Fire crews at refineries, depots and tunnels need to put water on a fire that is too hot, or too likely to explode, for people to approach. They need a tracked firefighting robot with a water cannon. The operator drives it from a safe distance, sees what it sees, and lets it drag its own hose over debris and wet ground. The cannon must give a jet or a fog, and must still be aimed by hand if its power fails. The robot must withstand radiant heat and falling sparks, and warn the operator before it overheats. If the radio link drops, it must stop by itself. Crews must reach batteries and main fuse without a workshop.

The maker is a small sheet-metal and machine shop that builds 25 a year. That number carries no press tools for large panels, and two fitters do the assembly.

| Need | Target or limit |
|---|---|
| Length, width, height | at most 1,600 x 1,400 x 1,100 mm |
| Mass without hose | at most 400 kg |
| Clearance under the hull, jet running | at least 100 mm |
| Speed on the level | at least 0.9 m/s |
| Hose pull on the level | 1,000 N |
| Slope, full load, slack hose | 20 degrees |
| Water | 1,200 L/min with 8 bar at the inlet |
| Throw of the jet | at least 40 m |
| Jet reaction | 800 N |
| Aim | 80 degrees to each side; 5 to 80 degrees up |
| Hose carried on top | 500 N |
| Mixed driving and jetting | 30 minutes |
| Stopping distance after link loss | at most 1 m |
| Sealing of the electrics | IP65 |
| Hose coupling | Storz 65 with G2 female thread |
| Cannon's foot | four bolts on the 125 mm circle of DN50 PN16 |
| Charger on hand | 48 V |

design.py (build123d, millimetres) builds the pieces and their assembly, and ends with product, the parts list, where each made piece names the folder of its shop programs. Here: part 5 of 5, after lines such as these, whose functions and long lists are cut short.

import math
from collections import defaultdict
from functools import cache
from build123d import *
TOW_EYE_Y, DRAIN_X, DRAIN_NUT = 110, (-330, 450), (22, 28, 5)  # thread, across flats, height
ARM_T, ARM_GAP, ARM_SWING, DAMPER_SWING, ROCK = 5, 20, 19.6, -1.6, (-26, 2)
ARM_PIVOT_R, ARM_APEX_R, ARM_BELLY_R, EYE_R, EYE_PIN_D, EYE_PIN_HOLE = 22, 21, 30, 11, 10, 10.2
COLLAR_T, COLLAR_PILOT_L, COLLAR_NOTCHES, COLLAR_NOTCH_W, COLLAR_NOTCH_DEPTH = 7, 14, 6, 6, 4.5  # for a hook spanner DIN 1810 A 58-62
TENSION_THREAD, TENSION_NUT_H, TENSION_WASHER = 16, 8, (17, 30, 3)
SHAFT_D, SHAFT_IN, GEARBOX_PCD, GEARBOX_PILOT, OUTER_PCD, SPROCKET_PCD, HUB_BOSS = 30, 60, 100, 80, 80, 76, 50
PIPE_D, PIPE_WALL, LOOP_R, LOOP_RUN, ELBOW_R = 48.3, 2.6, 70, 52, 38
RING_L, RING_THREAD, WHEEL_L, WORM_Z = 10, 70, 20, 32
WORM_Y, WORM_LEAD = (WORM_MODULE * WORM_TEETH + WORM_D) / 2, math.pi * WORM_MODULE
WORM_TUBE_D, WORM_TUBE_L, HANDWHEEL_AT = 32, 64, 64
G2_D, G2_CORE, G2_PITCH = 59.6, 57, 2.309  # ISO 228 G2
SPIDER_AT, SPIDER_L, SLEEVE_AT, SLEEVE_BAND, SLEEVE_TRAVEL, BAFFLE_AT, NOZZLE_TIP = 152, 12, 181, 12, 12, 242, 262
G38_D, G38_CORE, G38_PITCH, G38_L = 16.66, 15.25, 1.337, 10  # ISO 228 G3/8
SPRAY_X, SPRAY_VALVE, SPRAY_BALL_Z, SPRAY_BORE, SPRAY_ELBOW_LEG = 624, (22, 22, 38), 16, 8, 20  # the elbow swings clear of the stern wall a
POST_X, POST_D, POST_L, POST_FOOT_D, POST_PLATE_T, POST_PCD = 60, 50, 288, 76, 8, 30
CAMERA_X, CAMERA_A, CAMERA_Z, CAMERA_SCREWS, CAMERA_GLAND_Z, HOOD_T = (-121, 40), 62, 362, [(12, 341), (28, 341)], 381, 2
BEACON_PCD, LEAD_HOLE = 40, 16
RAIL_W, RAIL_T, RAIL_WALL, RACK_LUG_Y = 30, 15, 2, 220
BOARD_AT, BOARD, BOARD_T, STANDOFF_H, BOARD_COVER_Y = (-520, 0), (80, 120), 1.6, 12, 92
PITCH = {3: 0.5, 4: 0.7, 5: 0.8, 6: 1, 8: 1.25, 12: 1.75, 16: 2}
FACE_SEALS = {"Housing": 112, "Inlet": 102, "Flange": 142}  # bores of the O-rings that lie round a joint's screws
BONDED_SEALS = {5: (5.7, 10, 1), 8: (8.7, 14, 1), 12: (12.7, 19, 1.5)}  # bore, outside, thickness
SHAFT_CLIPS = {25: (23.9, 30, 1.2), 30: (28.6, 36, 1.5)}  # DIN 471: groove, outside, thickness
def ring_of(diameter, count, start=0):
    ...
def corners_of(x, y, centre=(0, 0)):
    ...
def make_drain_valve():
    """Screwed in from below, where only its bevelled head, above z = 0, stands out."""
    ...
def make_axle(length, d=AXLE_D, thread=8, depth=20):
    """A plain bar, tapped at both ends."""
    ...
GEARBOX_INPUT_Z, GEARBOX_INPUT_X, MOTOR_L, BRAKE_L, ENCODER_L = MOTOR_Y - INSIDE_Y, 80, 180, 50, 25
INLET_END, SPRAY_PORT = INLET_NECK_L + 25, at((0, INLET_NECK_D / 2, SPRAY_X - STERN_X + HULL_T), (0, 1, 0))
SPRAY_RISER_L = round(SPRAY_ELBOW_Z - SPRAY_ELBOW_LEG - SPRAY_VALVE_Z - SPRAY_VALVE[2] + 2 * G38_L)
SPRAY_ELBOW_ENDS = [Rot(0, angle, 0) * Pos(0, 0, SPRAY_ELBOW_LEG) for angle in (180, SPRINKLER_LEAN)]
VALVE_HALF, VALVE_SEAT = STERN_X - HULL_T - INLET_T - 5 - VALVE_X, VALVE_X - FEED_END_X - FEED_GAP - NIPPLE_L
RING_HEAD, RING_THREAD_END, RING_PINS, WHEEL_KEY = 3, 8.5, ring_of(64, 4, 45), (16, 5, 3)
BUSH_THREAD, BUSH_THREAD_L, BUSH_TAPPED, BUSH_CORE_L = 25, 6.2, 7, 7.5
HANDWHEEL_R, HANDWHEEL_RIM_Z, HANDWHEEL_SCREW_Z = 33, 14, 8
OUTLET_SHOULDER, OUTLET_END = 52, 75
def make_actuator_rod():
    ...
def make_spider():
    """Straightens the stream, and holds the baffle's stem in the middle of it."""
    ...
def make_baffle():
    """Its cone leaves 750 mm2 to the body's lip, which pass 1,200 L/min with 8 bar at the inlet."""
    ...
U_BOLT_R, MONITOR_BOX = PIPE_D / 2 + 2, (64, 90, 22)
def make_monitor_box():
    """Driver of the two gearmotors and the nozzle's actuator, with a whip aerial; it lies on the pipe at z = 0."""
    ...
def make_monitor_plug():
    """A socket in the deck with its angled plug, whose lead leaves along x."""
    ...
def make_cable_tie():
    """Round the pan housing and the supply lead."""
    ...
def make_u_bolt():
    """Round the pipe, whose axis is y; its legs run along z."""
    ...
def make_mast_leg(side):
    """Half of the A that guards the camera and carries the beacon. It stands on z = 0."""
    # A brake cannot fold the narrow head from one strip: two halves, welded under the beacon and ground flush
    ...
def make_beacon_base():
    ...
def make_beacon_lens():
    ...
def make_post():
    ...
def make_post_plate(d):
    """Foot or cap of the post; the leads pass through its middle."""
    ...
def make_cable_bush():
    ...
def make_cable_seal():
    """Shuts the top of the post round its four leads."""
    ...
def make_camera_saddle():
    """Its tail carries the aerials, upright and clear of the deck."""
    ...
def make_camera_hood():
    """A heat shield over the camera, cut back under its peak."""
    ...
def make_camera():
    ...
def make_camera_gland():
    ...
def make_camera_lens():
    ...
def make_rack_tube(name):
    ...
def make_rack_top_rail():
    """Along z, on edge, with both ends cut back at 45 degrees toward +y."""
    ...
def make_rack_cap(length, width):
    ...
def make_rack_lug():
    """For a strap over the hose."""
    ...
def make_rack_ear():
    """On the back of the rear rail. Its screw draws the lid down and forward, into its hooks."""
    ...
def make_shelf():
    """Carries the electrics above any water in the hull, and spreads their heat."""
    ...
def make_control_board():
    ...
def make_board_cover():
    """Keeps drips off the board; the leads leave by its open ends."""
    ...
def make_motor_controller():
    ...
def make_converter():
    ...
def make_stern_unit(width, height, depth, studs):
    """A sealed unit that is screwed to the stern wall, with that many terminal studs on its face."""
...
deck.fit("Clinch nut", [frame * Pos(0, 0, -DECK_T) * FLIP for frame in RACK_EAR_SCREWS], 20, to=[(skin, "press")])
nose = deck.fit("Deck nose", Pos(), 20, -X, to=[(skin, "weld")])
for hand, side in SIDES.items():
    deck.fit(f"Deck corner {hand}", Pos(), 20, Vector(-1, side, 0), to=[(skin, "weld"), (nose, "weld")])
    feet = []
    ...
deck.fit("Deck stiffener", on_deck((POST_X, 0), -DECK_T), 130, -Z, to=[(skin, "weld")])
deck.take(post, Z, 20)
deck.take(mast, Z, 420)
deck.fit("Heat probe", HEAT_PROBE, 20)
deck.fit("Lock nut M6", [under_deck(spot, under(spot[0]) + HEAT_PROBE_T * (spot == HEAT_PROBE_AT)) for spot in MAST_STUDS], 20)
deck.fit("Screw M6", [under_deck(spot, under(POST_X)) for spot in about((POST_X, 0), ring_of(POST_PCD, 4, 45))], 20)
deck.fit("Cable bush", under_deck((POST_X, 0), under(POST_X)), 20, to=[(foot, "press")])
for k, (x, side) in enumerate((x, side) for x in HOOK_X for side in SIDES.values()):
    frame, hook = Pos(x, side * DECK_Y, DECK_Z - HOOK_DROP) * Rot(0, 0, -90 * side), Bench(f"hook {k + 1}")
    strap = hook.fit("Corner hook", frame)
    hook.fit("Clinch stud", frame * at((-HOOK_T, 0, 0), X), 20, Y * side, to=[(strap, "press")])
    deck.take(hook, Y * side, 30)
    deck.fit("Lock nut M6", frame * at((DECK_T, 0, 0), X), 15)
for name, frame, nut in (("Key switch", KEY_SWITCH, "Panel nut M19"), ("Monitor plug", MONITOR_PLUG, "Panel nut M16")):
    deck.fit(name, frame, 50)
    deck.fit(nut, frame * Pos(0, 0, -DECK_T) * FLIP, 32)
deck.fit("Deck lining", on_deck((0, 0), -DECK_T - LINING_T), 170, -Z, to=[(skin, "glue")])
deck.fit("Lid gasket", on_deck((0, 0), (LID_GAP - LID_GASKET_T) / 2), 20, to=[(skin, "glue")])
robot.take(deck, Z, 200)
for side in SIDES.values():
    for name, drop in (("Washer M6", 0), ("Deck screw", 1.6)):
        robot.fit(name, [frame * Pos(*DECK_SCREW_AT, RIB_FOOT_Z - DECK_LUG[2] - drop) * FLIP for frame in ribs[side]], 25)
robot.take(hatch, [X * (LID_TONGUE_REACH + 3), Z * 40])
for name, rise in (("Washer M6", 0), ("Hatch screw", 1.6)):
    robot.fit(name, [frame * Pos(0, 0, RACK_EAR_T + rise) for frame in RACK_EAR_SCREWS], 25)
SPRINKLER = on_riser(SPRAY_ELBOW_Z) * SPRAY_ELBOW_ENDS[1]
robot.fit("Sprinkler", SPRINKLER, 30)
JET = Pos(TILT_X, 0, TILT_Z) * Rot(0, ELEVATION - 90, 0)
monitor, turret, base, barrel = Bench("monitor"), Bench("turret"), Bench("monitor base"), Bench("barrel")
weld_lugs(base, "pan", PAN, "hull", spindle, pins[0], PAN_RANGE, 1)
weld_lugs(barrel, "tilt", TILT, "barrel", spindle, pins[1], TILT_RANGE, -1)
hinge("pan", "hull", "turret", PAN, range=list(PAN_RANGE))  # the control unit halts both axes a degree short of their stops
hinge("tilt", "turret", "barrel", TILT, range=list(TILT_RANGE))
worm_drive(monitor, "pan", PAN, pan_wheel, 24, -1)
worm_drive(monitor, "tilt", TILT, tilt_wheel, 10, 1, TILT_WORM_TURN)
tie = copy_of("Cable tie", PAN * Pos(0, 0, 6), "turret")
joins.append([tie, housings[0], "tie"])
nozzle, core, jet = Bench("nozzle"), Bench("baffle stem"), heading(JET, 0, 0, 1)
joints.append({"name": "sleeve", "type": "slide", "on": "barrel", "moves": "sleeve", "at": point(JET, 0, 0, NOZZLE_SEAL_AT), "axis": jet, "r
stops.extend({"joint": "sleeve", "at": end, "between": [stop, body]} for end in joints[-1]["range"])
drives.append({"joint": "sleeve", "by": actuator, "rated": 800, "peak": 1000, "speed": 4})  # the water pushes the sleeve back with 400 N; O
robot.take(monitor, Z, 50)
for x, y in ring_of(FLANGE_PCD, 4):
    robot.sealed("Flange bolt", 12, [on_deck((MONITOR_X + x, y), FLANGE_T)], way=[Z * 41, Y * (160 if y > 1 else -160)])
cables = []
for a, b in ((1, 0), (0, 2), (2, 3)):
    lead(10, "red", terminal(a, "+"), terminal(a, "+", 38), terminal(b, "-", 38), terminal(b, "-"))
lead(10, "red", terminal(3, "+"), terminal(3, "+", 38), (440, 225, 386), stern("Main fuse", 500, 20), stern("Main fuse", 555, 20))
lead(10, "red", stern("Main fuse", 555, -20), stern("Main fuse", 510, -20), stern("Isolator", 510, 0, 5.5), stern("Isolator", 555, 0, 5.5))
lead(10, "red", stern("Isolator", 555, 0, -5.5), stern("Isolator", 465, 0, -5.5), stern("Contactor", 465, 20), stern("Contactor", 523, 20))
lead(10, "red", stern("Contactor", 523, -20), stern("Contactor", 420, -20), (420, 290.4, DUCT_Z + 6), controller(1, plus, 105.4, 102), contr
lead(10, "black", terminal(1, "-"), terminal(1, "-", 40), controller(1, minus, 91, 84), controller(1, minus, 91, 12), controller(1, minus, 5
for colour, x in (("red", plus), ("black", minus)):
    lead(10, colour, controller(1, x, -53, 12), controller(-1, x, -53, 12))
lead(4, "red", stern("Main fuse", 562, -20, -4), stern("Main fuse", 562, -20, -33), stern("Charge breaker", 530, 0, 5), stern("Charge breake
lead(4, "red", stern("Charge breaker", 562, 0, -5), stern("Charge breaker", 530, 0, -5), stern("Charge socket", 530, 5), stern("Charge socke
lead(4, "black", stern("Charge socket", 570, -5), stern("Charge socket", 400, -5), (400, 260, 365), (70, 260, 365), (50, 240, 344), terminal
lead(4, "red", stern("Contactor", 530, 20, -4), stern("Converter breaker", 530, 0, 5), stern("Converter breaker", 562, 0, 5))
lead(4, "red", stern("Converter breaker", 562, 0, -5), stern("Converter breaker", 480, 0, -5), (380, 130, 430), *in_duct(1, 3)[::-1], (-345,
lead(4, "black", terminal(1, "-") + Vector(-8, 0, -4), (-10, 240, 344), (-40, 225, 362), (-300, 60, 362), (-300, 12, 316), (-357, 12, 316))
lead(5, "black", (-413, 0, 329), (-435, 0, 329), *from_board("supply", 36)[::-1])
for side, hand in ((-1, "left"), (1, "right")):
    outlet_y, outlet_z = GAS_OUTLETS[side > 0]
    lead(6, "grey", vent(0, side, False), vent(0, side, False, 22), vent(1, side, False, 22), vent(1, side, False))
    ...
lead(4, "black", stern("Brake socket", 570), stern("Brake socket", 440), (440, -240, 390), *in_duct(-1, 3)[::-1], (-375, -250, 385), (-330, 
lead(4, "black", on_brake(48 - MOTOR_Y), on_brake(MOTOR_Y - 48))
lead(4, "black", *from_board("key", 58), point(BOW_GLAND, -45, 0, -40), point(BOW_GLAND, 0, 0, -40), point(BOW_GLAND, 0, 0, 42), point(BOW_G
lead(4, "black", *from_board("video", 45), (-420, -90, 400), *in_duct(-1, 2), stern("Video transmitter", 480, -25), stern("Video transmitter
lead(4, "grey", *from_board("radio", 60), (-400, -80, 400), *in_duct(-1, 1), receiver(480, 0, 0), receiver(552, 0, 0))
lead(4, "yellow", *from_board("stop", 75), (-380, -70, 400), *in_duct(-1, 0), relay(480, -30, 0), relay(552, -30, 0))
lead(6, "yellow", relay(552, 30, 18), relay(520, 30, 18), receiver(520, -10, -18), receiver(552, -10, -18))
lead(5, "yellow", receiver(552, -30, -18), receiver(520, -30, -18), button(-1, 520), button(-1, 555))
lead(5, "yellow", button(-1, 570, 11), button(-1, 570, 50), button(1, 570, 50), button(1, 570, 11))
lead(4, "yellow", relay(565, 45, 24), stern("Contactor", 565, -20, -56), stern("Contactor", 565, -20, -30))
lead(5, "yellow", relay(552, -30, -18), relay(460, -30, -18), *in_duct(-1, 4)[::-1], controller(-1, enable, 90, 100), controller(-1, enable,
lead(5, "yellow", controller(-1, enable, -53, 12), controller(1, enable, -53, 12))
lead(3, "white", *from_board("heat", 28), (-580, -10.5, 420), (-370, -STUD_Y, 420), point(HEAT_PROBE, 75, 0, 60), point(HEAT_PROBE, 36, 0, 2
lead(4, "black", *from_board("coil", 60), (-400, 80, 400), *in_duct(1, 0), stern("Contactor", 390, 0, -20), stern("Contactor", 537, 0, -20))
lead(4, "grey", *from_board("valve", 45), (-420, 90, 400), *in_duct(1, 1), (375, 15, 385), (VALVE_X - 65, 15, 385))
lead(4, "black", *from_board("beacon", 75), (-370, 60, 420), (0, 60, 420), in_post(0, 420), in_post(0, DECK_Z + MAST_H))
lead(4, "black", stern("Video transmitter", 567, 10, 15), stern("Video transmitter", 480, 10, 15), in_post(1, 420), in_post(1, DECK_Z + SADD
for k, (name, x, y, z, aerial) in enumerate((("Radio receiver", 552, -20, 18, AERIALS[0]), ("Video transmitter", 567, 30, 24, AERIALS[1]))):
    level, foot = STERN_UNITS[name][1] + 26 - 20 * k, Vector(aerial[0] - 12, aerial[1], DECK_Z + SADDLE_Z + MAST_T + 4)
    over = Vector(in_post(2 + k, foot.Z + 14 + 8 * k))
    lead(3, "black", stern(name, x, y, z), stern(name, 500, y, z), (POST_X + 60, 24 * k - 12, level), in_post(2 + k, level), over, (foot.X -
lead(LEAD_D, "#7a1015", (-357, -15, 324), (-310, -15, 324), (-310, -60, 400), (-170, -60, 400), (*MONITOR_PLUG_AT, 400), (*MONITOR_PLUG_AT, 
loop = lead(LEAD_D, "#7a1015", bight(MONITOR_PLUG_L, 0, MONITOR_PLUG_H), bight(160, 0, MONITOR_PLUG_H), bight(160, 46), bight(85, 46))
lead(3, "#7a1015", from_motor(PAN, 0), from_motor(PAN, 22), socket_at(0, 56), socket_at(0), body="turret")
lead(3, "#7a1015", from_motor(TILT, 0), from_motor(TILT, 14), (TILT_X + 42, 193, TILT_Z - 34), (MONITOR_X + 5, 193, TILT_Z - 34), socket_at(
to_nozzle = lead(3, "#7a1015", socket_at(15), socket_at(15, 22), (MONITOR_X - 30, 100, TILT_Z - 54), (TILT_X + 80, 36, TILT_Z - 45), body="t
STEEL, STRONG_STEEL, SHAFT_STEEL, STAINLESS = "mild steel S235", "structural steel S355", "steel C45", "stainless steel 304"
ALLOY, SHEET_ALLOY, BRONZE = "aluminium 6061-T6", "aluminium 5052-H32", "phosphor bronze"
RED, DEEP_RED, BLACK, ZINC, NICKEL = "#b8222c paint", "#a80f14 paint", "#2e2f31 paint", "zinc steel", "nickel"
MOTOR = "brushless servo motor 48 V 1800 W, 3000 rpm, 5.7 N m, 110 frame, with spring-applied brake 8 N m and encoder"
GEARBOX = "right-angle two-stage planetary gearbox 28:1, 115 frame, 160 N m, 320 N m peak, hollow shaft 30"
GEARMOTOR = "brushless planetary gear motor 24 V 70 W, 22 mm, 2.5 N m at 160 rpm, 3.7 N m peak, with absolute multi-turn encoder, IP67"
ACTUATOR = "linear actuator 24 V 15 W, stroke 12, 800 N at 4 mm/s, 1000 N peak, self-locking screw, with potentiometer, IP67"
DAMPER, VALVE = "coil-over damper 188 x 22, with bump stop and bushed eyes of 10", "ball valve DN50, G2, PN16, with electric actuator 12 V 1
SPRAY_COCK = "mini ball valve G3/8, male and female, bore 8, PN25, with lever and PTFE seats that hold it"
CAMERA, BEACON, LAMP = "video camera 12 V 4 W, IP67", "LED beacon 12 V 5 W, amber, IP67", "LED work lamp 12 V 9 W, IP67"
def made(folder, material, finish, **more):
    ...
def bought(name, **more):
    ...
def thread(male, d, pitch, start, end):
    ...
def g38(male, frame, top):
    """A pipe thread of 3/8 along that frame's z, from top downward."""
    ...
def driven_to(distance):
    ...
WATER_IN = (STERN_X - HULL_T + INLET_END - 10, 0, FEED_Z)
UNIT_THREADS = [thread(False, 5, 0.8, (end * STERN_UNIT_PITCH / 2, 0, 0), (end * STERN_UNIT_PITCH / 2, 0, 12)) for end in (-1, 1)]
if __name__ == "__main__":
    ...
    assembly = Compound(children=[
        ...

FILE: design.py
        *[place * make_actuator_rod() for place in places["Actuator rod"]],  # Actuator rod
        *[place * make_ring(48, 56.5, 6) for place in places["Outlet gasket"]],  # Outlet gasket
        *[place * make_spider() for place in places["Spider"]],  # Spider
        *[place * make_axle(BAFFLE_AT - SPIDER_AT - SPIDER_L, 12, 6, 16) for place in places["Baffle stem"]],  # Baffle stem
        *[place * make_baffle() for place in places["Baffle"]],  # Baffle
        *[place * make_monitor_box() for place in places["Monitor control unit"]],  # Monitor control unit
        *[place * make_monitor_plug() for place in places["Monitor plug"]],  # Monitor plug
        *[place * make_cable_tie() for place in places["Cable tie"]],  # Cable tie
        *[place * make_u_bolt() for place in places["U-bolt"]],  # U-bolt
        *[place * make_mast_leg(-1) for place in places["Mast leg left"]],  # Mast leg left
        *[place * make_mast_leg(1) for place in places["Mast leg right"]],  # Mast leg right
        *[place * make_post() for place in places["Post"]],  # Post
        *[place * make_post_plate(POST_FOOT_D) for place in places["Post foot"]],  # Post foot
        *[place * make_post_plate(POST_D + 6) for place in places["Post cap"]],  # Post cap
        *[place * make_cable_bush() for place in places["Cable bush"]],  # Cable bush
        *[place * make_cable_seal() for place in places["Cable seal"]],  # Cable seal
        *[place * make_camera_saddle() for place in places["Camera saddle"]],  # Camera saddle
        *[place * make_camera_hood() for place in places["Camera hood"]],  # Camera hood
        *[place * make_camera() for place in places["Camera"]],  # Camera
        *[place * make_camera_lens() for place in places["Camera lens"]],  # Camera lens
        *[place * make_camera_gland() for place in places["Camera gland"]],  # Camera gland
        *[place * make_beacon_base() for place in places["Beacon base"]],  # Beacon base
        *[place * make_beacon_lens() for place in places["Beacon lens"]],  # Beacon lens
        *[place * make_rack_tube("Rack cross rail") for place in places["Rack cross rail"]],  # Rack cross rail
        *[place * make_rack_tube("Rack side rail") for place in places["Rack side rail"]],  # Rack side rail
        *[place * make_rack_tube("Rack strut") for place in places["Rack strut"]],  # Rack strut
        *[place * make_rack_tube("Rack post") for place in places["Rack post"]],  # Rack post

        *[place * make_rack_top_rail() for place in places["Rack top rail"]],  # Rack top rail
        *[place * make_rack_cap(RAIL_W * math.sqrt(2), RAIL_T) for place in places["Rack corner cap"]],  # Rack corner cap
        *[place * make_rack_cap(RAIL_W, RAIL_T) for place in places["Rack end cap"]],  # Rack end cap
        *[place * make_rack_lug() for place in places["Rack lug"]],  # Rack lug
        *[place * make_rack_ear() for place in places["Rack ear"]],  # Rack ear
        *[place * make_shelf() for place in places["Shelf"]],  # Shelf
        *[place * make_control_board() for place in places["Control board"]],  # Control board
        *[place * make_board_cover() for place in places["Board cover"]],  # Board cover
        *[place * make_motor_controller() for place in places["Motor controller"]],  # Motor controller
        *[place * make_converter() for place in places["Converter"]],  # Converter
        *[place * make_stern_unit(70, 60, 60, 2) for place in places["Contactor"]],  # Contactor
        *[place * make_stern_unit(80, 36, 28, 2) for place in places["Main fuse"]],  # Main fuse
        *[place * make_breaker() for place in places["Converter breaker"]],  # Converter breaker
        *[place * make_breaker() for place in places["Charge breaker"]],  # Charge breaker
        *[place * make_stern_unit(90, 60, 45, 0) for place in places["Radio receiver"]],  # Radio receiver
        *[place * make_stern_unit(90, 60, 30, 0) for place in places["Video transmitter"]],  # Video transmitter
        *[place * make_stern_unit(90, 60, 45, 0) for place in places["Safety relay"]],  # Safety relay
        *[place * make_battery() for place in places["Battery"]],  # Battery
        *[place * make_panel_part(22, 45, (15, 0), (15, 12), (9, 12), (9, 18), (20, 18), (20, 30, 5), (0, 30)) for place in places["Stop button"]],  # Stop button
        *[place * make_panel_part(22, 45, (28, 0), (28, 10, 3), (17, 10), (15, 32, 3), (0, 32)) for place in places["Isolator"]],  # Isolator
        *[place * make_panel_socket() for place in places["Charge socket"]],  # Charge socket
        *[place * make_panel_socket() for place in places["Brake socket"]],  # Brake socket
        *[place * make_panel_part(12, 24, (9, 0), (9, 14, 2), (0, 14)) for place in places["Gas outlet"]],  # Gas outlet
        *[place * make_drain_valve() for place in places["Drain valve"]],  # Drain valve
        *[place * make_nut(*DRAIN_NUT) for place in places["Drain nut"]],  # Drain nut
        *[place * make_panel_part(12, 10, (8.5, 0), (8.5, 7, 2), (0, 7)) for place in places["Breather"]],  # Breather
        *[place * make_panel_part(12, 14, (12, 0), (12, 8), (7, 14), (6, 55, 2), (0, 55)) for place in places["Aerial"]],  # Aerial
        *[place * make_key_switch() for place in places["Key switch"]],  # Key switch
        *[place * make_lamp() for place in places["Lamp"]],  # Lamp
        *[place * make_lamp_lens() for place in places["Lamp lens"]],  # Lamp lens
        *[place * make_heat_probe() for place in places["Heat probe"]],  # Heat probe
        *[place * make_gland() for place in places["Cable gland"]],  # Cable gland
        *[place * make_nut(12, 17, 4) for place in places["Panel nut M12"]],  # Panel nut M12
        *[place * make_nut(16, 22, 4) for place in places["Panel nut M16"]],  # Panel nut M16
        *[place * make_nut(19, 24, 4) for place in places["Panel nut M19"]],  # Panel nut M19
        *[place * make_nut(22, 28, 4) for place in places["Panel nut M22"]],  # Panel nut M22
        *[place * make_bearing_ring(2205, False) for place in places["Bearing 2205 inner ring"]],  # Bearing 2205 inner ring
        *[place * make_bearing_ring(2205, True) for place in places["Bearing 2205 outer ring"]],  # Bearing 2205 outer ring
        *[place * make_bearing_ring(6003, False) for place in places["Bearing 6003 inner ring"]],  # Bearing 6003 inner ring
        *[place * make_bearing_ring(6003, True) for place in places["Bearing 6003 outer ring"]],  # Bearing 6003 outer ring
        *[place * make_bearing_ring(6205, False) for place in places["Bearing 6205 inner ring"]],  # Bearing 6205 inner ring
        *[place * make_bearing_ring(6205, True) for place in places["Bearing 6205 outer ring"]],  # Bearing 6205 outer ring
        *[place * make_bearing_ring(6206, False) for place in places["Bearing 6206 inner ring"]],  # Bearing 6206 inner ring
        *[place * make_bearing_ring(6206, True) for place in places["Bearing 6206 outer ring"]],  # Bearing 6206 outer ring
        *[place * make_bearing_ring(6909, False) for place in places["Bearing 6909 inner ring"]],  # Bearing 6909 inner ring
        *[place * make_bearing_ring(6909, True) for place in places["Bearing 6909 outer ring"]],  # Bearing 6909 outer ring
        *[place * make_circlip(31, 37, 1.5) for place in places["Wheel circlip"]],  # Wheel circlip
        *[place * make_circlip(47, 55, 2) for place in places["Idler circlip"]],  # Idler circlip
        *[place * make_circlip(56, 65, 2) for place in places["Housing circlip"]],  # Housing circlip
        *[place * make_circlip(*SHAFT_CLIPS[30]) for place in places["Shaft circlip"]],  # Shaft circlip
        *[place * make_circlip(*SHAFT_CLIPS[25]) for place in places["Journal circlip"]],  # Journal circlip
        *[place * make_circlip(42.5, 51, 1.75) for place in places["Spindle circlip"]],  # Spindle circlip
        *[place * make_o_ring(40.8) for place in places["Swivel O-ring"]],  # Swivel O-ring
        *[place * make_o_ring(52.8) for place in places["Spigot O-ring"]],  # Spigot O-ring
        *[place * make_o_ring(52.6) for place in places["Sleeve O-ring"]],  # Sleeve O-ring
        *[place * make_o_ring(FACE_SEALS["Housing"]) for place in places["Housing O-ring"]],  # Housing O-ring
        *[place * make_o_ring(FACE_SEALS["Inlet"]) for place in places["Inlet O-ring"]],  # Inlet O-ring
        *[place * make_o_ring(FACE_SEALS["Flange"]) for place in places["Flange O-ring"]],  # Flange O-ring
        *[place * make_ring(*BONDED_SEALS[5]) for place in places["Bonded seal M5"]],  # Bonded seal M5
        *[place * make_ring(*BONDED_SEALS[8]) for place in places["Bonded seal M8"]],  # Bonded seal M8
        *[place * make_ring(*BONDED_SEALS[12]) for place in places["Bonded seal M12"]],  # Bonded seal M12
        *[place * make_ring(6.4, 12, 1.6) for place in places["Washer M6"]],  # Washer M6
        *[place * make_ring(8.4, 16, 1.6) for place in places["Washer M8"]],  # Washer M8
        *[place * make_ring(*TENSION_WASHER) for place in places["Washer M16"]],  # Washer M16
        *[place * make_ring(8.4, 21, 4) for place in places["Wheel washer"]],  # Wheel washer
        *[place * make_rod(6, 16) for place in places["Weld stud"]],  # Weld stud
        *[place * make_clinch_nut(6) for place in places["Clinch nut"]],  # Clinch nut
        *[place * make_rod(6, 16) for place in places["Clinch stud"]],  # Clinch stud
        *[place * make_ring(3, 4.2, STANDOFF_H) for place in places["Standoff"]],  # Standoff
        *[place * make_rod(6, 210, down=True) for place in places["Battery rod"]],  # Battery rod
        *[place * make_nut(TENSION_THREAD, height=TENSION_NUT_H) for place in places["Tension nut"]],  # Tension nut
        *[place * make_lock_nut(4) for place in places["Lock nut M4"]],  # Lock nut M4
        *[place * make_lock_nut(6) for place in places["Lock nut M6"]],  # Lock nut M6
        *[place * make_lock_nut(8) for place in places["Lock nut M8"]],  # Lock nut M8
        *[place * make_hex_bolt(8, 20) for place in places["Bogie bolt with thread lock"]],  # Bogie bolt with thread lock
        *[place * make_hex_bolt(TENSION_THREAD, 200) for place in places["Tension screw"]],  # Tension screw
        *[place * make_hex_bolt(6, 16) for place in places["Lock bolt"]],  # Lock bolt
        *[place * make_hex_bolt(12, 40) for place in places["Flange bolt"]],  # Flange bolt
        *[place * make_shoulder_screw(EYE_PIN_D, ARM_GAP + 2 * ARM_T, 8, 13) for place in places["Damper bolt"]],  # Damper bolt
        *[place * make_cap_screw(8, 20) for place in places["Bar screw"]],  # Bar screw
        *[place * make_cap_screw(8, 12) for place in places["Pin screw"]],  # Pin screw
        *[place * make_cap_screw(8, 30) for place in places["Gearbox screw"]],  # Gearbox screw
        *[place * make_cap_screw(8, 30) for place in places["Sprocket screw"]],  # Sprocket screw
        *[place * make_cap_screw(8, 25) for place in places["Motor screw"]],  # Motor screw
        *[place * make_cap_screw(6, 12) for place in places["Inlet screw"]],  # Inlet screw
        *[place * make_hex_bolt(6, 20) for place in places["Deck screw"]],  # Deck screw
        *[place * make_button_screw(6, 16) for place in places["Hatch screw"]],  # Hatch screw
        *[place * make_cap_screw(6, 30) for place in places["Actuator screw"]],  # Actuator screw
        *[place * make_cap_screw(6, 25) for place in places["Actuator rod screw"]],  # Actuator rod screw
        *[place * make_button_screw(6, 16) for place in places["Shelf screw"]],  # Shelf screw
        *[place * make_button_screw(6, 12) for place in places["Screw M6"]],  # Screw M6
        *[place * make_cap_screw(6, 25) for place in places["Baffle screw"]],  # Baffle screw
        *[place * make_button_screw(6, 12) for place in places["Sleeve stop screw"]],  # Sleeve stop screw
        *[place * make_cap_screw(5, 10) for place in places["Unit screw"]],  # Unit screw
        *[place * make_cap_screw(3, 8) for place in places["Board screw"]],  # Board screw
        *[place * make_sunk_screw(8, 20) for place in places["Plate screw"]],  # Plate screw
        *[place * make_flanged_screw(8, 20) for place in places["Housing screw"]],  # Housing screw
        *[place * make_sunk_screw(8, 20) for place in places["Slide screw"]],  # Slide screw
        *[place * make_sunk_screw(6, 25) for place in places["Seat screw"]],  # Seat screw
        *[place * make_sunk_screw(3, 10) for place in places["Cover screw"]],  # Cover screw
        *[place * make_button_screw(4, 12) for place in places["Camera screw"]],  # Camera screw
        *[place * make_button_screw(8, 10) for place in places["Spider screw"]],  # Spider screw
        *[place * make_set_screw(6, 8) for place in places["Hub set screw"]],  # Hub set screw
        *[place * make_set_screw(4, 10) for place in places["Collar set screw"]],  # Collar set screw
        *[place * make_set_screw(4, 6) for place in places["Handwheel set screw"]],  # Handwheel set screw
    ])

    product = {
        "name": "Tracked firefighting robot with water cannon",
        "yearly": 25,
        "pieces": {
            "Hull tub": made("hull_tub", STEEL, RED),
            "Hull side left": made("hull_side_left", STEEL, RED),
            "Hull side right": made("hull_side_right", STEEL, RED),
            "Cross tube": made("cross_tube", STRONG_STEEL, RED),
            "End plate": made("end_plate", STEEL, RED),
            "Bar socket": made("bar_socket", STRONG_STEEL, RED),
            "Damper lug": made("damper_lug", STRONG_STEEL, RED),
            "Deck lug": made("deck_lug", STEEL, RED),
            "Wall bracket": made("wall_bracket", STEEL, RED),
            "Cable duct": made("cable_duct", STEEL, RED),
            "Battery tray": made("battery_tray", STEEL, RED),
            "Battery pad": bought("self-adhesive EPDM foam strip 100 x 15 x 4", finish="black rubber", material="foam"),
            "Battery bar": made("battery_bar", STEEL, BLACK),
            "Tow eye": made("tow_eye", STEEL, RED),
            "Deck gasket": made("deck_gasket", "foam", "black rubber"),
            "Deck": made("deck", STEEL, RED),
            "Deck nose": made("deck_nose", STEEL, RED),
            "Deck corner left": made("deck_corner_left", STEEL, RED),
            "Deck corner right": made("deck_corner_right", STEEL, RED),
            "Deck rib": made("deck_rib", STEEL, RED),
            "Rim bar": made("rim_bar", STEEL, RED),
            "Deck stiffener": made("deck_stiffener", STEEL, RED),
            "Corner hook": made("corner_hook", SHEET_ALLOY, "aluminium"),
            "Deck lining": made("deck_lining", "felt", "white"),
            "Hatch lid": made("hatch_lid", STEEL, RED),
            "Lid bearer": made("lid_bearer", STEEL, RED),
            "Lid tongue": made("lid_tongue", STEEL, RED),
            "Lid gasket": made("lid_gasket", "foam", "black rubber"),
            "Lid lining": made("lid_lining", "felt", "white"),
            "Track": bought("endless rubber track 300 x 54 pitches of 52.9, flame-retardant, on aramid cords and glass-fibre rods", finish="#2b2d30 rubber", material="rubber CR", grams=10000),
            "Side plate left": made("side_plate_left", ALLOY, RED),
            "Side plate right": made("side_plate_right", ALLOY, RED),
            "Side cover left": made("side_cover_left", SHEET_ALLOY, BLACK),
            "Side cover right": made("side_cover_right", SHEET_ALLOY, BLACK),
            "Tyre": made("tyre", "rubber NR", "black rubber"),
            "Roller hub": made("roller_hub", ALLOY, "aluminium"),
            "Wheel hub": made("wheel_hub", ALLOY, "aluminium"),
            "Long axle": made("long_axle", SHAFT_STEEL, ZINC),
            "Front bogie axle": made("front_bogie_axle", SHAFT_STEEL, ZINC),
            "Rear bogie axle": made("rear_bogie_axle", SHAFT_STEEL, ZINC),
            "Front centre axle": made("front_centre_axle", SHAFT_STEEL, ZINC),
            "Rear centre axle": made("rear_centre_axle", SHAFT_STEEL, ZINC),
            "Distance tube": made("distance_tube", ALLOY, "aluminium"),
            "Wheel spacer": made("wheel_spacer", ALLOY, "aluminium"),
            "Rear wheel spacer": made("rear_wheel_spacer", ALLOY, "aluminium"),
            "Short spacer": made("short_spacer", ALLOY, "aluminium"),
            "Long spacer": made("long_spacer", ALLOY, RED),
            "Inner carrier spacer": made("inner_carrier_spacer", ALLOY, "aluminium"),
            "Outer carrier spacer": made("outer_carrier_spacer", ALLOY, "aluminium"),
            "Inner idler spacer": made("inner_idler_spacer", ALLOY, "aluminium"),
            "Outer idler spacer": made("outer_idler_spacer", ALLOY, "aluminium"),
            "Sprocket spacer": made("sprocket_spacer", ALLOY, "aluminium"),
            "Bogie plate": made("bogie_plate", STRONG_STEEL, RED),
            "Arm plate": made("arm_plate", STRONG_STEEL, RED),
            "Arm core": made("arm_core", STRONG_STEEL, RED),
            "Pivot boss": made("pivot_boss", STRONG_STEEL, RED),
            "Apex boss": made("apex_boss", STRONG_STEEL, RED),
            "Arm bush": made("arm_bush", BRONZE, "bronze"),
            "Grease nipple": bought("grease nipple DIN 71412 A M6", finish="stainless steel", material=STAINLESS, threads=[thread(True, 6, 1, (0, 0, 1.5), (0, 0, -4))]),
            "Damper body": bought(DAMPER, finish=BLACK, grams=430, threads=[thread(True, 32, 1.5, (0, 0, 15), (0, 0, 45))]),
            "Damper rod": bought(DAMPER, finish="chrome", grams=200),
            "Suspension spring": made("suspension_spring", "spring steel", RED),
            "Spring collar": made("spring_collar", ALLOY, "aluminium", threads=[thread(False, 32, 1.5, (0, 0, -COLLAR_T), (0, 0, COLLAR_PILOT_L))]),
            "Idler wheel": made("idler_wheel", ALLOY, "aluminium"),
            "Idler axle": made("idler_axle", "alloy steel 42CrMo4", ZINC, threads=[thread(False, TENSION_THREAD, PITCH[TENSION_THREAD], (-16, 0, 0), (16, 0, 0))]),
            "Slide plate left": made("slide_plate_left", ALLOY, "aluminium"),
            "Slide plate right": made("slide_plate_right", ALLOY, "aluminium"),
            "Guide pin": made("guide_pin", STAINLESS, "stainless steel"),
            "Abutment": made("abutment", STRONG_STEEL, ZINC),
            "Tension spring": made("tension_spring", "spring steel", RED),
            "Spring sleeve": made("spring_sleeve", ALLOY, "aluminium"),
            "Screw lock left": made("screw_lock_left", STAINLESS, "stainless steel"),
            "Screw lock right": made("screw_lock_right", STAINLESS, "stainless steel"),
            "Sprocket": made("sprocket", ALLOY, "aluminium"),
            "Sprocket hub": made("sprocket_hub", SHAFT_STEEL, ZINC),
            "Drive shaft": made("drive_shaft", "alloy steel 42CrMo4", ZINC),
            "Inner housing": made("inner_housing", ALLOY, RED),
            "Outer housing": made("outer_housing", ALLOY, "aluminium"),
            "Drive key": bought("parallel key DIN 6885 A 8 x 7 x 40", finish="steel", material=SHAFT_STEEL),
            "Shaft seal": bought("double-lip shaft seal 30 x 52 x 7", finish="black rubber", material="rubber NBR"),
            "Gearbox case": bought(GEARBOX, finish="dark grey paint", grams=5600, threads=[thread(False, 8, 1.25, (x, y, 0), (x, y, -20)) for x, y in ring_of(GEARBOX_PCD, 4, 45)] + [thread(False, 8, 1.25, (GEARBOX_INPUT_X, y, z), (GEARBOX_INPUT_X - 14, y, z)) for y, z in corners_of(90, 90, (0, GEARBOX_INPUT_Z))]),
            "Gearbox output": bought(GEARBOX, finish="steel", grams=1700),
            "Gearbox input": bought(GEARBOX, finish="steel", grams=700),
            "Motor stator": bought(MOTOR, finish=BLACK, grams=4600),
            "Motor rotor": bought(MOTOR, finish="steel", grams=1900),
            "Motor brake": bought(MOTOR, finish="dark grey paint", grams=1300),
            "Motor encoder": bought(MOTOR, finish="black plastic", grams=120),
            "Feed pipe": made("feed_pipe", STAINLESS, "stainless steel"),
            "Feed flange": made("feed_flange", STAINLESS, "stainless steel"),
            "Feed nipple": made("feed_nipple", STAINLESS, "stainless steel"),
            "Pipe coupling": bought("grip pipe coupling for 60.3, PN16, axially restrained, stainless clamp with EPDM sleeve", finish="stainless steel", material=STAINLESS, grams=750),
            "Inlet": made("inlet", STAINLESS, "stainless steel", threads=[g38(False, SPRAY_PORT, 0)]),
            "Hose coupling": bought("Storz 65 hose coupling, G2 female, with its gaskets", finish="aluminium", material=ALLOY, grams=480, threads=[thread(False, G2_D, G2_PITCH, (0, 0, 0), (0, 0, 20))]),
            "Valve body": bought(VALVE, finish="stainless steel", material=STAINLESS, grams=2900, threads=[thread(False, G2_D, G2_PITCH, (end * VALVE_HALF, 0, 0), (end * VALVE_SEAT, 0, 0)) for end in (-1, 1)]),
            "Valve ball": bought(VALVE, finish="stainless steel", material=STAINLESS, grams=600),
            "Spray valve body": bought(SPRAY_COCK, finish="stainless steel", material=STAINLESS, threads=[g38(True, Pos(), 0), g38(False, Pos(), SPRAY_VALVE[2])]),
            "Spray valve ball": bought(SPRAY_COCK, finish="stainless steel", material=STAINLESS),
            "Spray riser": bought("barrel nipple R3/8 x 64 (2 1/2 in), EN 10241", finish="stainless steel", material=STAINLESS, threads=[g38(True, Pos(), end) for end in (G38_L, SPRAY_RISER_L)]),
            "Spray elbow": bought("elbow 45 deg Rp3/8, EN 10241", finish="stainless steel", material=STAINLESS, threads=[g38(False, end, 0) for end in SPRAY_ELBOW_ENDS]),
            "Sprinkler": bought("open sprinkler head R3/8, K22: 60 L/min at 8 bar", finish="stainless steel", material=STAINLESS, threads=[g38(True, Pos(), 0)]),
            "Monitor bridge": made("monitor_bridge", STEEL, RED),
            "Monitor seat": made("monitor_seat", STEEL, RED),
            "Monitor flange": made("monitor_flange", STAINLESS, DEEP_RED),
            "Pan spindle": made("pan_spindle", STAINLESS, DEEP_RED),
            "Tilt spindle": made("tilt_spindle", STAINLESS, DEEP_RED),
            "Stop lug": made("stop_lug", STAINLESS, DEEP_RED),
            "Stop pin": bought("ISO2338 8x24", finish="stainless steel", material=STAINLESS),
            "Swivel housing": made("swivel_housing", STAINLESS, DEEP_RED, threads=[thread(False, RING_THREAD, 1, (0, 0, RING_HEAD), (0, 0, RING_THREAD_END)), *(thread(False, BUSH_THREAD, 1, (end * WORM_TUBE_L / 2, WORM_Y, WORM_Z), (end * (WORM_TUBE_L / 2 - BUSH_TAPPED), WORM_Y, WORM_Z)) for end in (-1, 1))]),
            "Retaining ring": made("retaining_ring", BRONZE, DEEP_RED, threads=[thread(True, RING_THREAD, 1, (0, 0, RING_HEAD + 1.5), (0, 0, RING_THREAD_END - 0.2))]),
            "Worm wheel": bought("throated worm wheel, module 1.5, 40 teeth, for a right-hand worm of 18 with one start, tin bronze CuSn12, finished bore 45 with keyway", finish="bronze", material=BRONZE),
            "Worm": made("worm", "stainless steel 420", "stainless steel"),
            "Thrust washer": bought("support washer DIN 988 S 8 x 14 x 1.2", finish="steel", material="spring steel"),
            "Worm bush": made("worm_bush", BRONZE, DEEP_RED, threads=[thread(True, BUSH_THREAD, 1, (0, 0, -1.5), (0, 0, -BUSH_THREAD_L))]),
            "Wheel key": bought("parallel key DIN 6885-3 5 x 3 x 16", finish="stainless steel", material=STAINLESS),
            "Gearmotor case": bought(GEARMOTOR, finish=DEEP_RED, grams=190, threads=[thread(True, 12, 1, (0, 0, 0), (0, 0, -5))]),
            "Gearmotor shaft": bought(GEARMOTOR, finish="steel", grams=5),
            "Handwheel": bought("spoked handwheel 76, bore 8, with set screw", finish="dark grey paint", material=ALLOY, grams=80, threads=[thread(False, 4, 0.7, (10, 0, HANDWHEEL_SCREW_Z), (4, 0, HANDWHEEL_SCREW_Z)), thread(False, 6, 1, (0, -HANDWHEEL_R, HANDWHEEL_RIM_Z + 6), (0, -HANDWHEEL_R, HANDWHEEL_RIM_Z - 6))]),
            "Handwheel grip": bought("fixed handle DIN 39, 16 x 50, M6", finish="grey plastic", grams=15, threads=[thread(True, 6, 1, (0, 0, 0), (0, 0, -10))]),
            "Riser bend": made("riser_bend", STAINLESS, DEEP_RED),
            "Loop bend": made("loop_bend", STAINLESS, DEEP_RED),
            "Nozzle elbow": bought("short-radius butt-weld elbow 90 deg, DN40, ASME B16.9", finish=DEEP_RED, material=STAINLESS),
            "Outlet": made("outlet", STAINLESS, DEEP_RED, threads=[thread(True, G2_D, G2_PITCH, (0, 0, OUTLET_END - 18), (0, 0, OUTLET_END))]),
            "Nozzle body": made("nozzle_body", ALLOY, NICKEL, threads=[thread(False, G2_D, G2_PITCH, (0, 0, OUTLET_SHOULDER), (0, 0, OUTLET_END + 1))]),
            "Nozzle sleeve": made("nozzle_sleeve", ALLOY, NICKEL),
            "Actuator case": bought(ACTUATOR, finish="aluminium", grams=280),
            "Actuator rod": bought(ACTUATOR, finish="stainless steel", material=STAINLESS, grams=50),
            "Outlet gasket": bought("flat gasket 48 x 56.5 x 6, for G2", finish="black rubber", material="rubber EPDM"),
            "Spider": made("spider", ALLOY, "aluminium"),
            "Baffle stem": made("baffle_stem", STAINLESS, "stainless steel"),
            "Baffle": made("baffle", ALLOY, "aluminium"),
            "Monitor control unit": bought("monitor control unit 24 V, two brushless motor drivers 6 A, one actuator driver 2 A, radio receiver, in a die-cast aluminium case, IP67, 125 C", finish="white paint", grams=300),
            "Monitor plug": bought("panel socket M16 with angled plug, 4-pole 12 A, IP67", finish="#a80f14 plastic", grams=45, threads=[thread(True, 16, 1.5, (0, 0, 0), (0, 0, -8))]),
            "Cable tie": bought("cable tie 4.8 x 300, UV-stabilised", finish="#a80f14 plastic", material="PA6", flexible=True),
            "U-bolt": bought("U-bolt M4 for pipe 48.3", finish="stainless steel", material=STAINLESS, threads=[thread(True, 4, 0.7, (end * U_BOLT_R, 0, 38), (end * U_BOLT_R, 0, PIPE_D / 2 + MONITOR_BOX[2] + 7)) for end in (-1, 1)]),
            "Mast leg left": made("mast_leg_left", STEEL, BLACK),
            "Mast leg right": made("mast_leg_right", STEEL, BLACK),
            "Post": made("post", STEEL, DEEP_RED),
            "Post foot": made("post_foot", STEEL, DEEP_RED),
            "Post cap": made("post_cap", STEEL, DEEP_RED),
            "Cable bush": bought("cable bush for a hole of 16, bore 13, 16 long", finish="black plastic", material="PA6"),
            "Cable seal": bought("split sealing grommet for a hole of 16, two cables of 4 and two of 3", finish="black rubber", material="rubber EPDM"),
            "Camera saddle": made("camera_saddle", SHEET_ALLOY, "grey paint"),
            "Camera hood": made("camera_hood", SHEET_ALLOY, DEEP_RED),
            "Camera": bought(CAMERA, finish=BLACK, grams=550, threads=[thread(False, 4, 0.7, (x, side * CAMERA_A / 2, z), (x, side * (CAMERA_A / 2 - 10), z)) for x, z in CAMERA_SCREWS for side in (-1, 1)]),
            "Camera lens": bought(CAMERA, finish="#2f9bf0 plastic", material="glass", grams=10),
            "Camera gland": bought(CAMERA, finish=NICKEL, grams=15),
            "Beacon base": bought(BEACON, finish="dark grey plastic", grams=150, threads=[thread(False, 5, 0.8, (0, end * BEACON_PCD / 2, 0), (0, end * BEACON_PCD / 2, 12)) for end in (-1, 1)]),
            "Beacon lens": bought(BEACON, finish="#f2682c plastic", material="PC", grams=50),
            "Rack cross rail": made("rack_cross_rail", STEEL, BLACK),
            "Rack side rail": made("rack_side_rail", STEEL, BLACK),
            "Rack strut": made("rack_strut", STEEL, BLACK),
            "Rack post": made("rack_post", STEEL, BLACK),
            "Rack top rail": made("rack_top_rail", STEEL, BLACK),
            "Rack corner cap": made("rack_corner_cap", STEEL, BLACK),
            "Rack end cap": made("rack_end_cap", STEEL, BLACK),
            "Rack lug": made("rack_lug", STEEL, BLACK),
            "Rack ear": made("rack_ear", STEEL, BLACK),
            "Shelf": made("shelf", SHEET_ALLOY, "aluminium"),
            "Control board": made("control_board", "FR4", "green"),

            "Board cover": made("board_cover", SHEET_ALLOY, "aluminium"),
            "Motor controller": bought("brushless motor controller 48 V, 50 A, 100 A peak, CAN, with precharge, encoder input, brake output and two-channel enable for safe torque off and safe brake control", finish="aluminium", grams=900),
            "Converter": bought("DC-DC converter 48 V to 24 V 8 A, with enable input, and to 12 V 6 A, fused", finish="aluminium", grams=400),
            "Contactor": bought("contactor 48 V 200 A, coil 12 V 0.4 A, with mirror contact", finish="black plastic", grams=450, threads=UNIT_THREADS),
            "Main fuse": bought("fuse holder with MEGA fuse 58 V 150 A", finish="black plastic", grams=110, threads=UNIT_THREADS),
            "Converter breaker": bought("thermal circuit breaker 58 V 10 A, push to reset, M12 mount, with boot, IP67", finish="black plastic", grams=25, threads=[thread(True, 12, 1, (0, 0, 0), (0, 0, -10))]),
            "Charge breaker": bought("thermal circuit breaker 58 V 20 A, push to reset, M12 mount, with boot, IP67", finish="black plastic", grams=25, threads=[thread(True, 12, 1, (0, 0, 0), (0, 0, -10))]),
            "Radio receiver": bought("safety radio control receiver 868 MHz with return channel, 12 V 2.4 W, serial port, two force-guided stop contacts 2 A (ISO 13849-1 category 3, PL d) that open on the handset's stop and within 0.5 s of link loss, start contact, for an outside aerial", finish="aluminium", grams=260, threads=UNIT_THREADS),
            "Video transmitter": bought("video transmitter 5.8 GHz, 12 V 6 W, for an outside aerial", finish="aluminium", grams=180, threads=UNIT_THREADS),
            "Safety relay": bought("safety relay 12 V 2.5 W, two channels with cross-fault detection, monitored start and feedback loop, 3 contacts 6 A, in a sealed case", finish="yellow plastic", grams=240, threads=UNIT_THREADS),
            "Battery": bought("sealed lead battery 12 V 60 Ah, AGM, with central degassing and flame arrester", finish="dark grey plastic", grams=17500),
            "Stop button": bought("emergency stop button 40 mm, latching, 22 mm mount, 2 NC contacts 6 A, IP67", finish="red plastic", grams=70, threads=[thread(True, 22, 1, (0, 0, 0), (0, 0, -15))]),
            "Isolator": bought("battery isolator switch 48 V 200 A, 22 mm mount, IP67", finish="black plastic", grams=190, threads=[thread(True, 22, 1, (0, 0, 0), (0, 0, -15))]),
            "Charge socket": bought("charge socket 2-pole 60 V 20 A, with cap, IP67", finish="black plastic", grams=45, threads=[thread(True, 22, 1, (0, 0, 0), (0, 0, -15))]),
            "Brake socket": bought("panel socket 2-pole 24 V 5 A, with cap, IP67", finish="black plastic", grams=45, threads=[thread(True, 22, 1, (0, 0, 0), (0, 0, -15))]),
            "Gas outlet": bought("bulkhead vent M12 with nipple for a hose of 6, and splash cap", finish="black plastic", grams=8, threads=[thread(True, 12, 1, (0, 0, 0), (0, 0, -12))]),
            "Drain valve": bought("flush one-way drain valve M22 x 1.5, with side ports and flat seal", finish="stainless steel", material=STAINLESS, grams=40, threads=[thread(True, DRAIN_NUT[0], 1.5, (0, 0, 0), (0, 0, -12))]),
            "Drain nut": bought("flat weld nut M22 x 1.5", finish=RED, material=STEEL, threads=[thread(False, DRAIN_NUT[0], 1.5, (0, 0, 0), (0, 0, DRAIN_NUT[2]))]),
            "Breather": bought("membrane breather vent M12, IP67", finish="black plastic", grams=4, threads=[thread(True, 12, 1, (0, 0, 0), (0, 0, -10))]),
            "Aerial": bought("stub aerial with side lead, M12 mount, IP67", finish="black plastic", grams=35, threads=[thread(True, 12, 1, (0, 0, 0), (0, 0, -14))]),
            "Key switch": bought("key switch 19 mm, 12 V 2 A, with dust cap, IP65", finish="chrome", grams=50, threads=[thread(True, 19, 1, (0, 0, 0), (0, 0, -15))]),
            "Lamp": bought(LAMP, finish=BLACK, grams=170, threads=[thread(True, 12, 1, (0, 0, 0), (0, 0, -14))]),
            "Lamp lens": bought(LAMP, finish="clear", material="PC", grams=5),
            "Heat probe": bought("ring-lug temperature sensor M6, NTC 100k, 300 C", finish=NICKEL, material="copper", grams=3),
            "Cable gland": bought("GLAND M16", finish="red plastic"),
            "Panel nut M12": bought("lock nut M12 x 1", finish="stainless steel", material=STAINLESS, threads=[thread(False, 12, 1, (0, 0, 0), (0, 0, 4))]),
            "Panel nut M16": bought("lock nut M16 x 1.5", finish="stainless steel", material=STAINLESS, threads=[thread(False, 16, 1.5, (0, 0, 0), (0, 0, 4))]),
            "Panel nut M19": bought("lock nut M19 x 1", finish="stainless steel", material=STAINLESS, threads=[thread(False, 19, 1, (0, 0, 0), (0, 0, 4))]),
            "Panel nut M22": bought("lock nut M22 x 1", finish="stainless steel", material=STAINLESS, threads=[thread(False, 22, 1, (0, 0, 0), (0, 0, 4))]),
            "Bearing 2205 inner ring": bought("self-aligning ball bearing 2205-2RS, sealed and greased for life", finish="steel", material="bearing steel 100Cr6"),
            "Bearing 2205 outer ring": bought("self-aligning ball bearing 2205-2RS, sealed and greased for life", finish="steel", material="bearing steel 100Cr6"),
            "Bearing 6003 inner ring": bought("ball bearing 6003-2RS, sealed and greased for life", finish="steel", material="bearing steel 100Cr6"),
            "Bearing 6003 outer ring": bought("ball bearing 6003-2RS, sealed and greased for life", finish="steel", material="bearing steel 100Cr6"),
            "Bearing 6205 inner ring": bought("ball bearing 6205-2RS C3, sealed and greased for life", finish="steel", material="bearing steel 100Cr6"),
            "Bearing 6205 outer ring": bought("ball bearing 6205-2RS C3, sealed and greased for life", finish="steel", material="bearing steel 100Cr6"),
            "Bearing 6206 inner ring": bought("ball bearing 6206-2RS, stainless", finish="steel", material="stainless steel 420"),
            "Bearing 6206 outer ring": bought("ball bearing 6206-2RS, stainless", finish="steel", material="stainless steel 420"),
            "Bearing 6909 inner ring": bought("ball bearing 6909-2RS, stainless", finish="steel", material="stainless steel 420"),
            "Bearing 6909 outer ring": bought("ball bearing 6909-2RS, stainless", finish="steel", material="stainless steel 420"),
            "Wheel circlip": bought("circlip DIN 472 35 x 1.5", finish="stainless steel", material="stainless spring steel 301", flexible=True),
            "Idler circlip": bought("circlip DIN 472 52 x 2", finish="stainless steel", material="stainless spring steel 301", flexible=True),
            "Housing circlip": bought("circlip DIN 472 62 x 2", finish="stainless steel", material="stainless spring steel 301", flexible=True),
            "Shaft circlip": bought("circlip DIN 471 30 x 1.5", finish="stainless steel", material="stainless spring steel 301", flexible=True),
            "Journal circlip": bought("circlip DIN 471 25 x 1.2", finish="stainless steel", material="stainless spring steel 301", flexible=True),
            "Spindle circlip": bought("circlip DIN 471 45 x 1.75", finish="stainless steel", material="stainless spring steel 301", flexible=True),
            "Swivel O-ring": bought("ORING 40.8x2", material="rubber EPDM"),
            "Spigot O-ring": bought("ORING 52.8x2", material="rubber EPDM"),
            "Sleeve O-ring": bought("ORING 52.6x2", material="rubber EPDM"),
            "Housing O-ring": bought("ORING 112x2", material="rubber NBR"),
            "Inlet O-ring": bought("ORING 102x2", material="rubber EPDM"),
            "Flange O-ring": bought("ORING 142x2", material="rubber EPDM"),
            "Bonded seal M5": bought("bonded seal M5, steel ring with NBR lip", finish=ZINC, material=STEEL),
            "Bonded seal M8": bought("bonded seal M8, steel ring with NBR lip", finish=ZINC, material=STEEL),
            "Bonded seal M12": bought("bonded seal M12, steel ring with NBR lip", finish=ZINC, material=STEEL),
            "Washer M6": bought("ISO7089 M6"),
            "Washer M8": bought("ISO7089 M8"),
            "Washer M16": bought("ISO7089 M16"),
            "Wheel washer": bought("heavy washer DIN 7349 M8", finish=ZINC, material=STEEL),
            "Weld stud": bought("weld stud ISO 13918 PT M6 x 16", finish="steel", material=STEEL, threads=[thread(True, 6, 1, (0, 0, 1), (0, 0, 16))]),
            "Clinch nut": bought("CLINCH M6"),
            "Clinch stud": bought("STUD M6x16", finish=BLACK),
            "Standoff": bought("STANDOFF M3x12"),
            "Battery rod": bought("ROD M6x210"),
            "Tension nut": bought("ISO4035 M16"),
            "Lock nut M4": bought("ISO10511 M4"),
            "Lock nut M6": bought("ISO7040 M6"),
            "Lock nut M8": bought("ISO7040 M8"),
            "Bogie bolt with thread lock": bought("ISO4017 M8x20"),
            "Tension screw": bought("ISO4017 M16x200"),
            "Lock bolt": bought("ISO4017 M6x16"),
            "Flange bolt": bought("ISO4017 M12x40"),
            "Damper bolt": bought("shoulder screw ISO 7379 10 x 30, M8, class 012.9", finish="blackened steel", material="alloy steel 42CrMo4", threads=[thread(True, 8, PITCH[8], (0, 0, -ARM_GAP - 2 * ARM_T), (0, 0, -ARM_GAP - 2 * ARM_T - 13))]),
            "Bar screw": bought("ISO4762 M8x20"),
            "Pin screw": bought("ISO4762 M8x12"),
            "Gearbox screw": bought("ISO4762 M8x30"),
            "Sprocket screw": bought("ISO4762 M8x30"),
            "Motor screw": bought("ISO4762 M8x25"),
            "Inlet screw": bought("ISO4762 M6x12", finish="stainless steel", material=STAINLESS),
            "Deck screw": bought("ISO4017 M6x20"),
            "Hatch screw": bought("ISO7380 M6x16", finish="stainless steel", material=STAINLESS),
            "Actuator screw": bought("ISO4762 M6x30", finish="stainless steel", material=STAINLESS),
            "Actuator rod screw": bought("ISO4762 M6x25", finish="stainless steel", material=STAINLESS),
            "Shelf screw": bought("ISO7380 M6x16"),
            "Screw M6": bought("ISO7380 M6x12"),
            "Baffle screw": bought("ISO4762 M6x25", finish="stainless steel", material=STAINLESS),
            "Sleeve stop screw": bought("ISO7380 M6x12", finish="stainless steel", material=STAINLESS),
            "Unit screw": bought("ISO4762 M5x10"),
            "Board screw": bought("ISO4762 M3x8"),
            "Plate screw": bought("ISO10642 M8x20", finish=RED),
            "Housing screw": bought("flanged button screw ISO 7380-2 M8 x 20, class 010.9", finish=ZINC, material="alloy steel 42CrMo4", threads=[thread(True, 8, PITCH[8], (0, 0, 0), (0, 0, -20))]),
            "Slide screw": bought("ISO10642 M8x20"),
            "Seat screw": bought("ISO10642 M6x25"),
            "Cover screw": bought("ISO10642 M3x10", finish=BLACK),
            "Camera screw": bought("ISO7380 M4x12", finish="stainless steel", material=STAINLESS),
            "Spider screw": bought("ISO7380 M8x10", finish="stainless steel", material=STAINLESS),
            "Hub set screw": bought("ISO4026 M6x8"),
            "Collar set screw": bought("set screw M4 x 10 with brass tip", finish="stainless steel", material=STAINLESS, threads=[thread(True, 4, PITCH[4], (0, 0, 0), (0, 0, -10))]),
            "Handwheel set screw": bought("ISO4026 M4x6"),
        },
        "bodies": bodies,
        "joins": joins,
        "joints": joints,
        "stops": stops,
        "loops": loops,
        "couples": couples,
        "springs": springs,
        "drives": drives,
        "tools": [{"on": "Nozzle body-1", "at": point(JET, 26, 0, 247), "payload_kg": 0}],
        "rolls": {"along": [-1, 0, 0], "wheels": driven},
        "cables": cables,
        "order": robot.steps,
        "carries": [{"on": [f"Rack cross rail-{k}" for k in (1, 2, 3)], "newtons": 500}],
        "spec": {
            "grams": 330000,
            "volts": 48, "watts": 3800, "ip": 65, "run_hours": 0.5,
            "flows": [
                {"of": "water", "bar": 8, "in": WATER_IN, "out": point(JET, 30, 0, NOZZLE_TIP - 4), "open": {"valve": 0, "spray valve": 90}, "shut": {"valve": 90, "spray valve": 90}},
                {"of": "water", "bar": 8, "in": WATER_IN, "out": point(SPRINKLER, 0, 0, 11), "open": {"valve": 90, "spray valve": 0}, "shut": {"valve": 90, "spray valve": 90}},
            ],
            "loads": [{"on": "Nozzle body-1", "newtons": 800, "way": -jet, "at": point(JET, 0, 0, BAFFLE_AT)}],
            "mates": [["Inlet-1", "G2"], ["Monitor flange-1", "PCD 125"]],
        },
        "show": [
            {"light": True, "move": {**driven_to(700), "valve": 90, "tilt": -30}, "seconds": 2},
            {"move": {"pan": 55, "tilt": -10, "valve": 0}, "seconds": 1.2},
            {"move": {"pan": -55, "tilt": 25, "sleeve": -SLEEVE_TRAVEL}, "seconds": 1.8},
            {"move": {**driven_to(0), "pan": 0, "tilt": 0, "sleeve": 0}, "seconds": 1.5},
        ],
    }
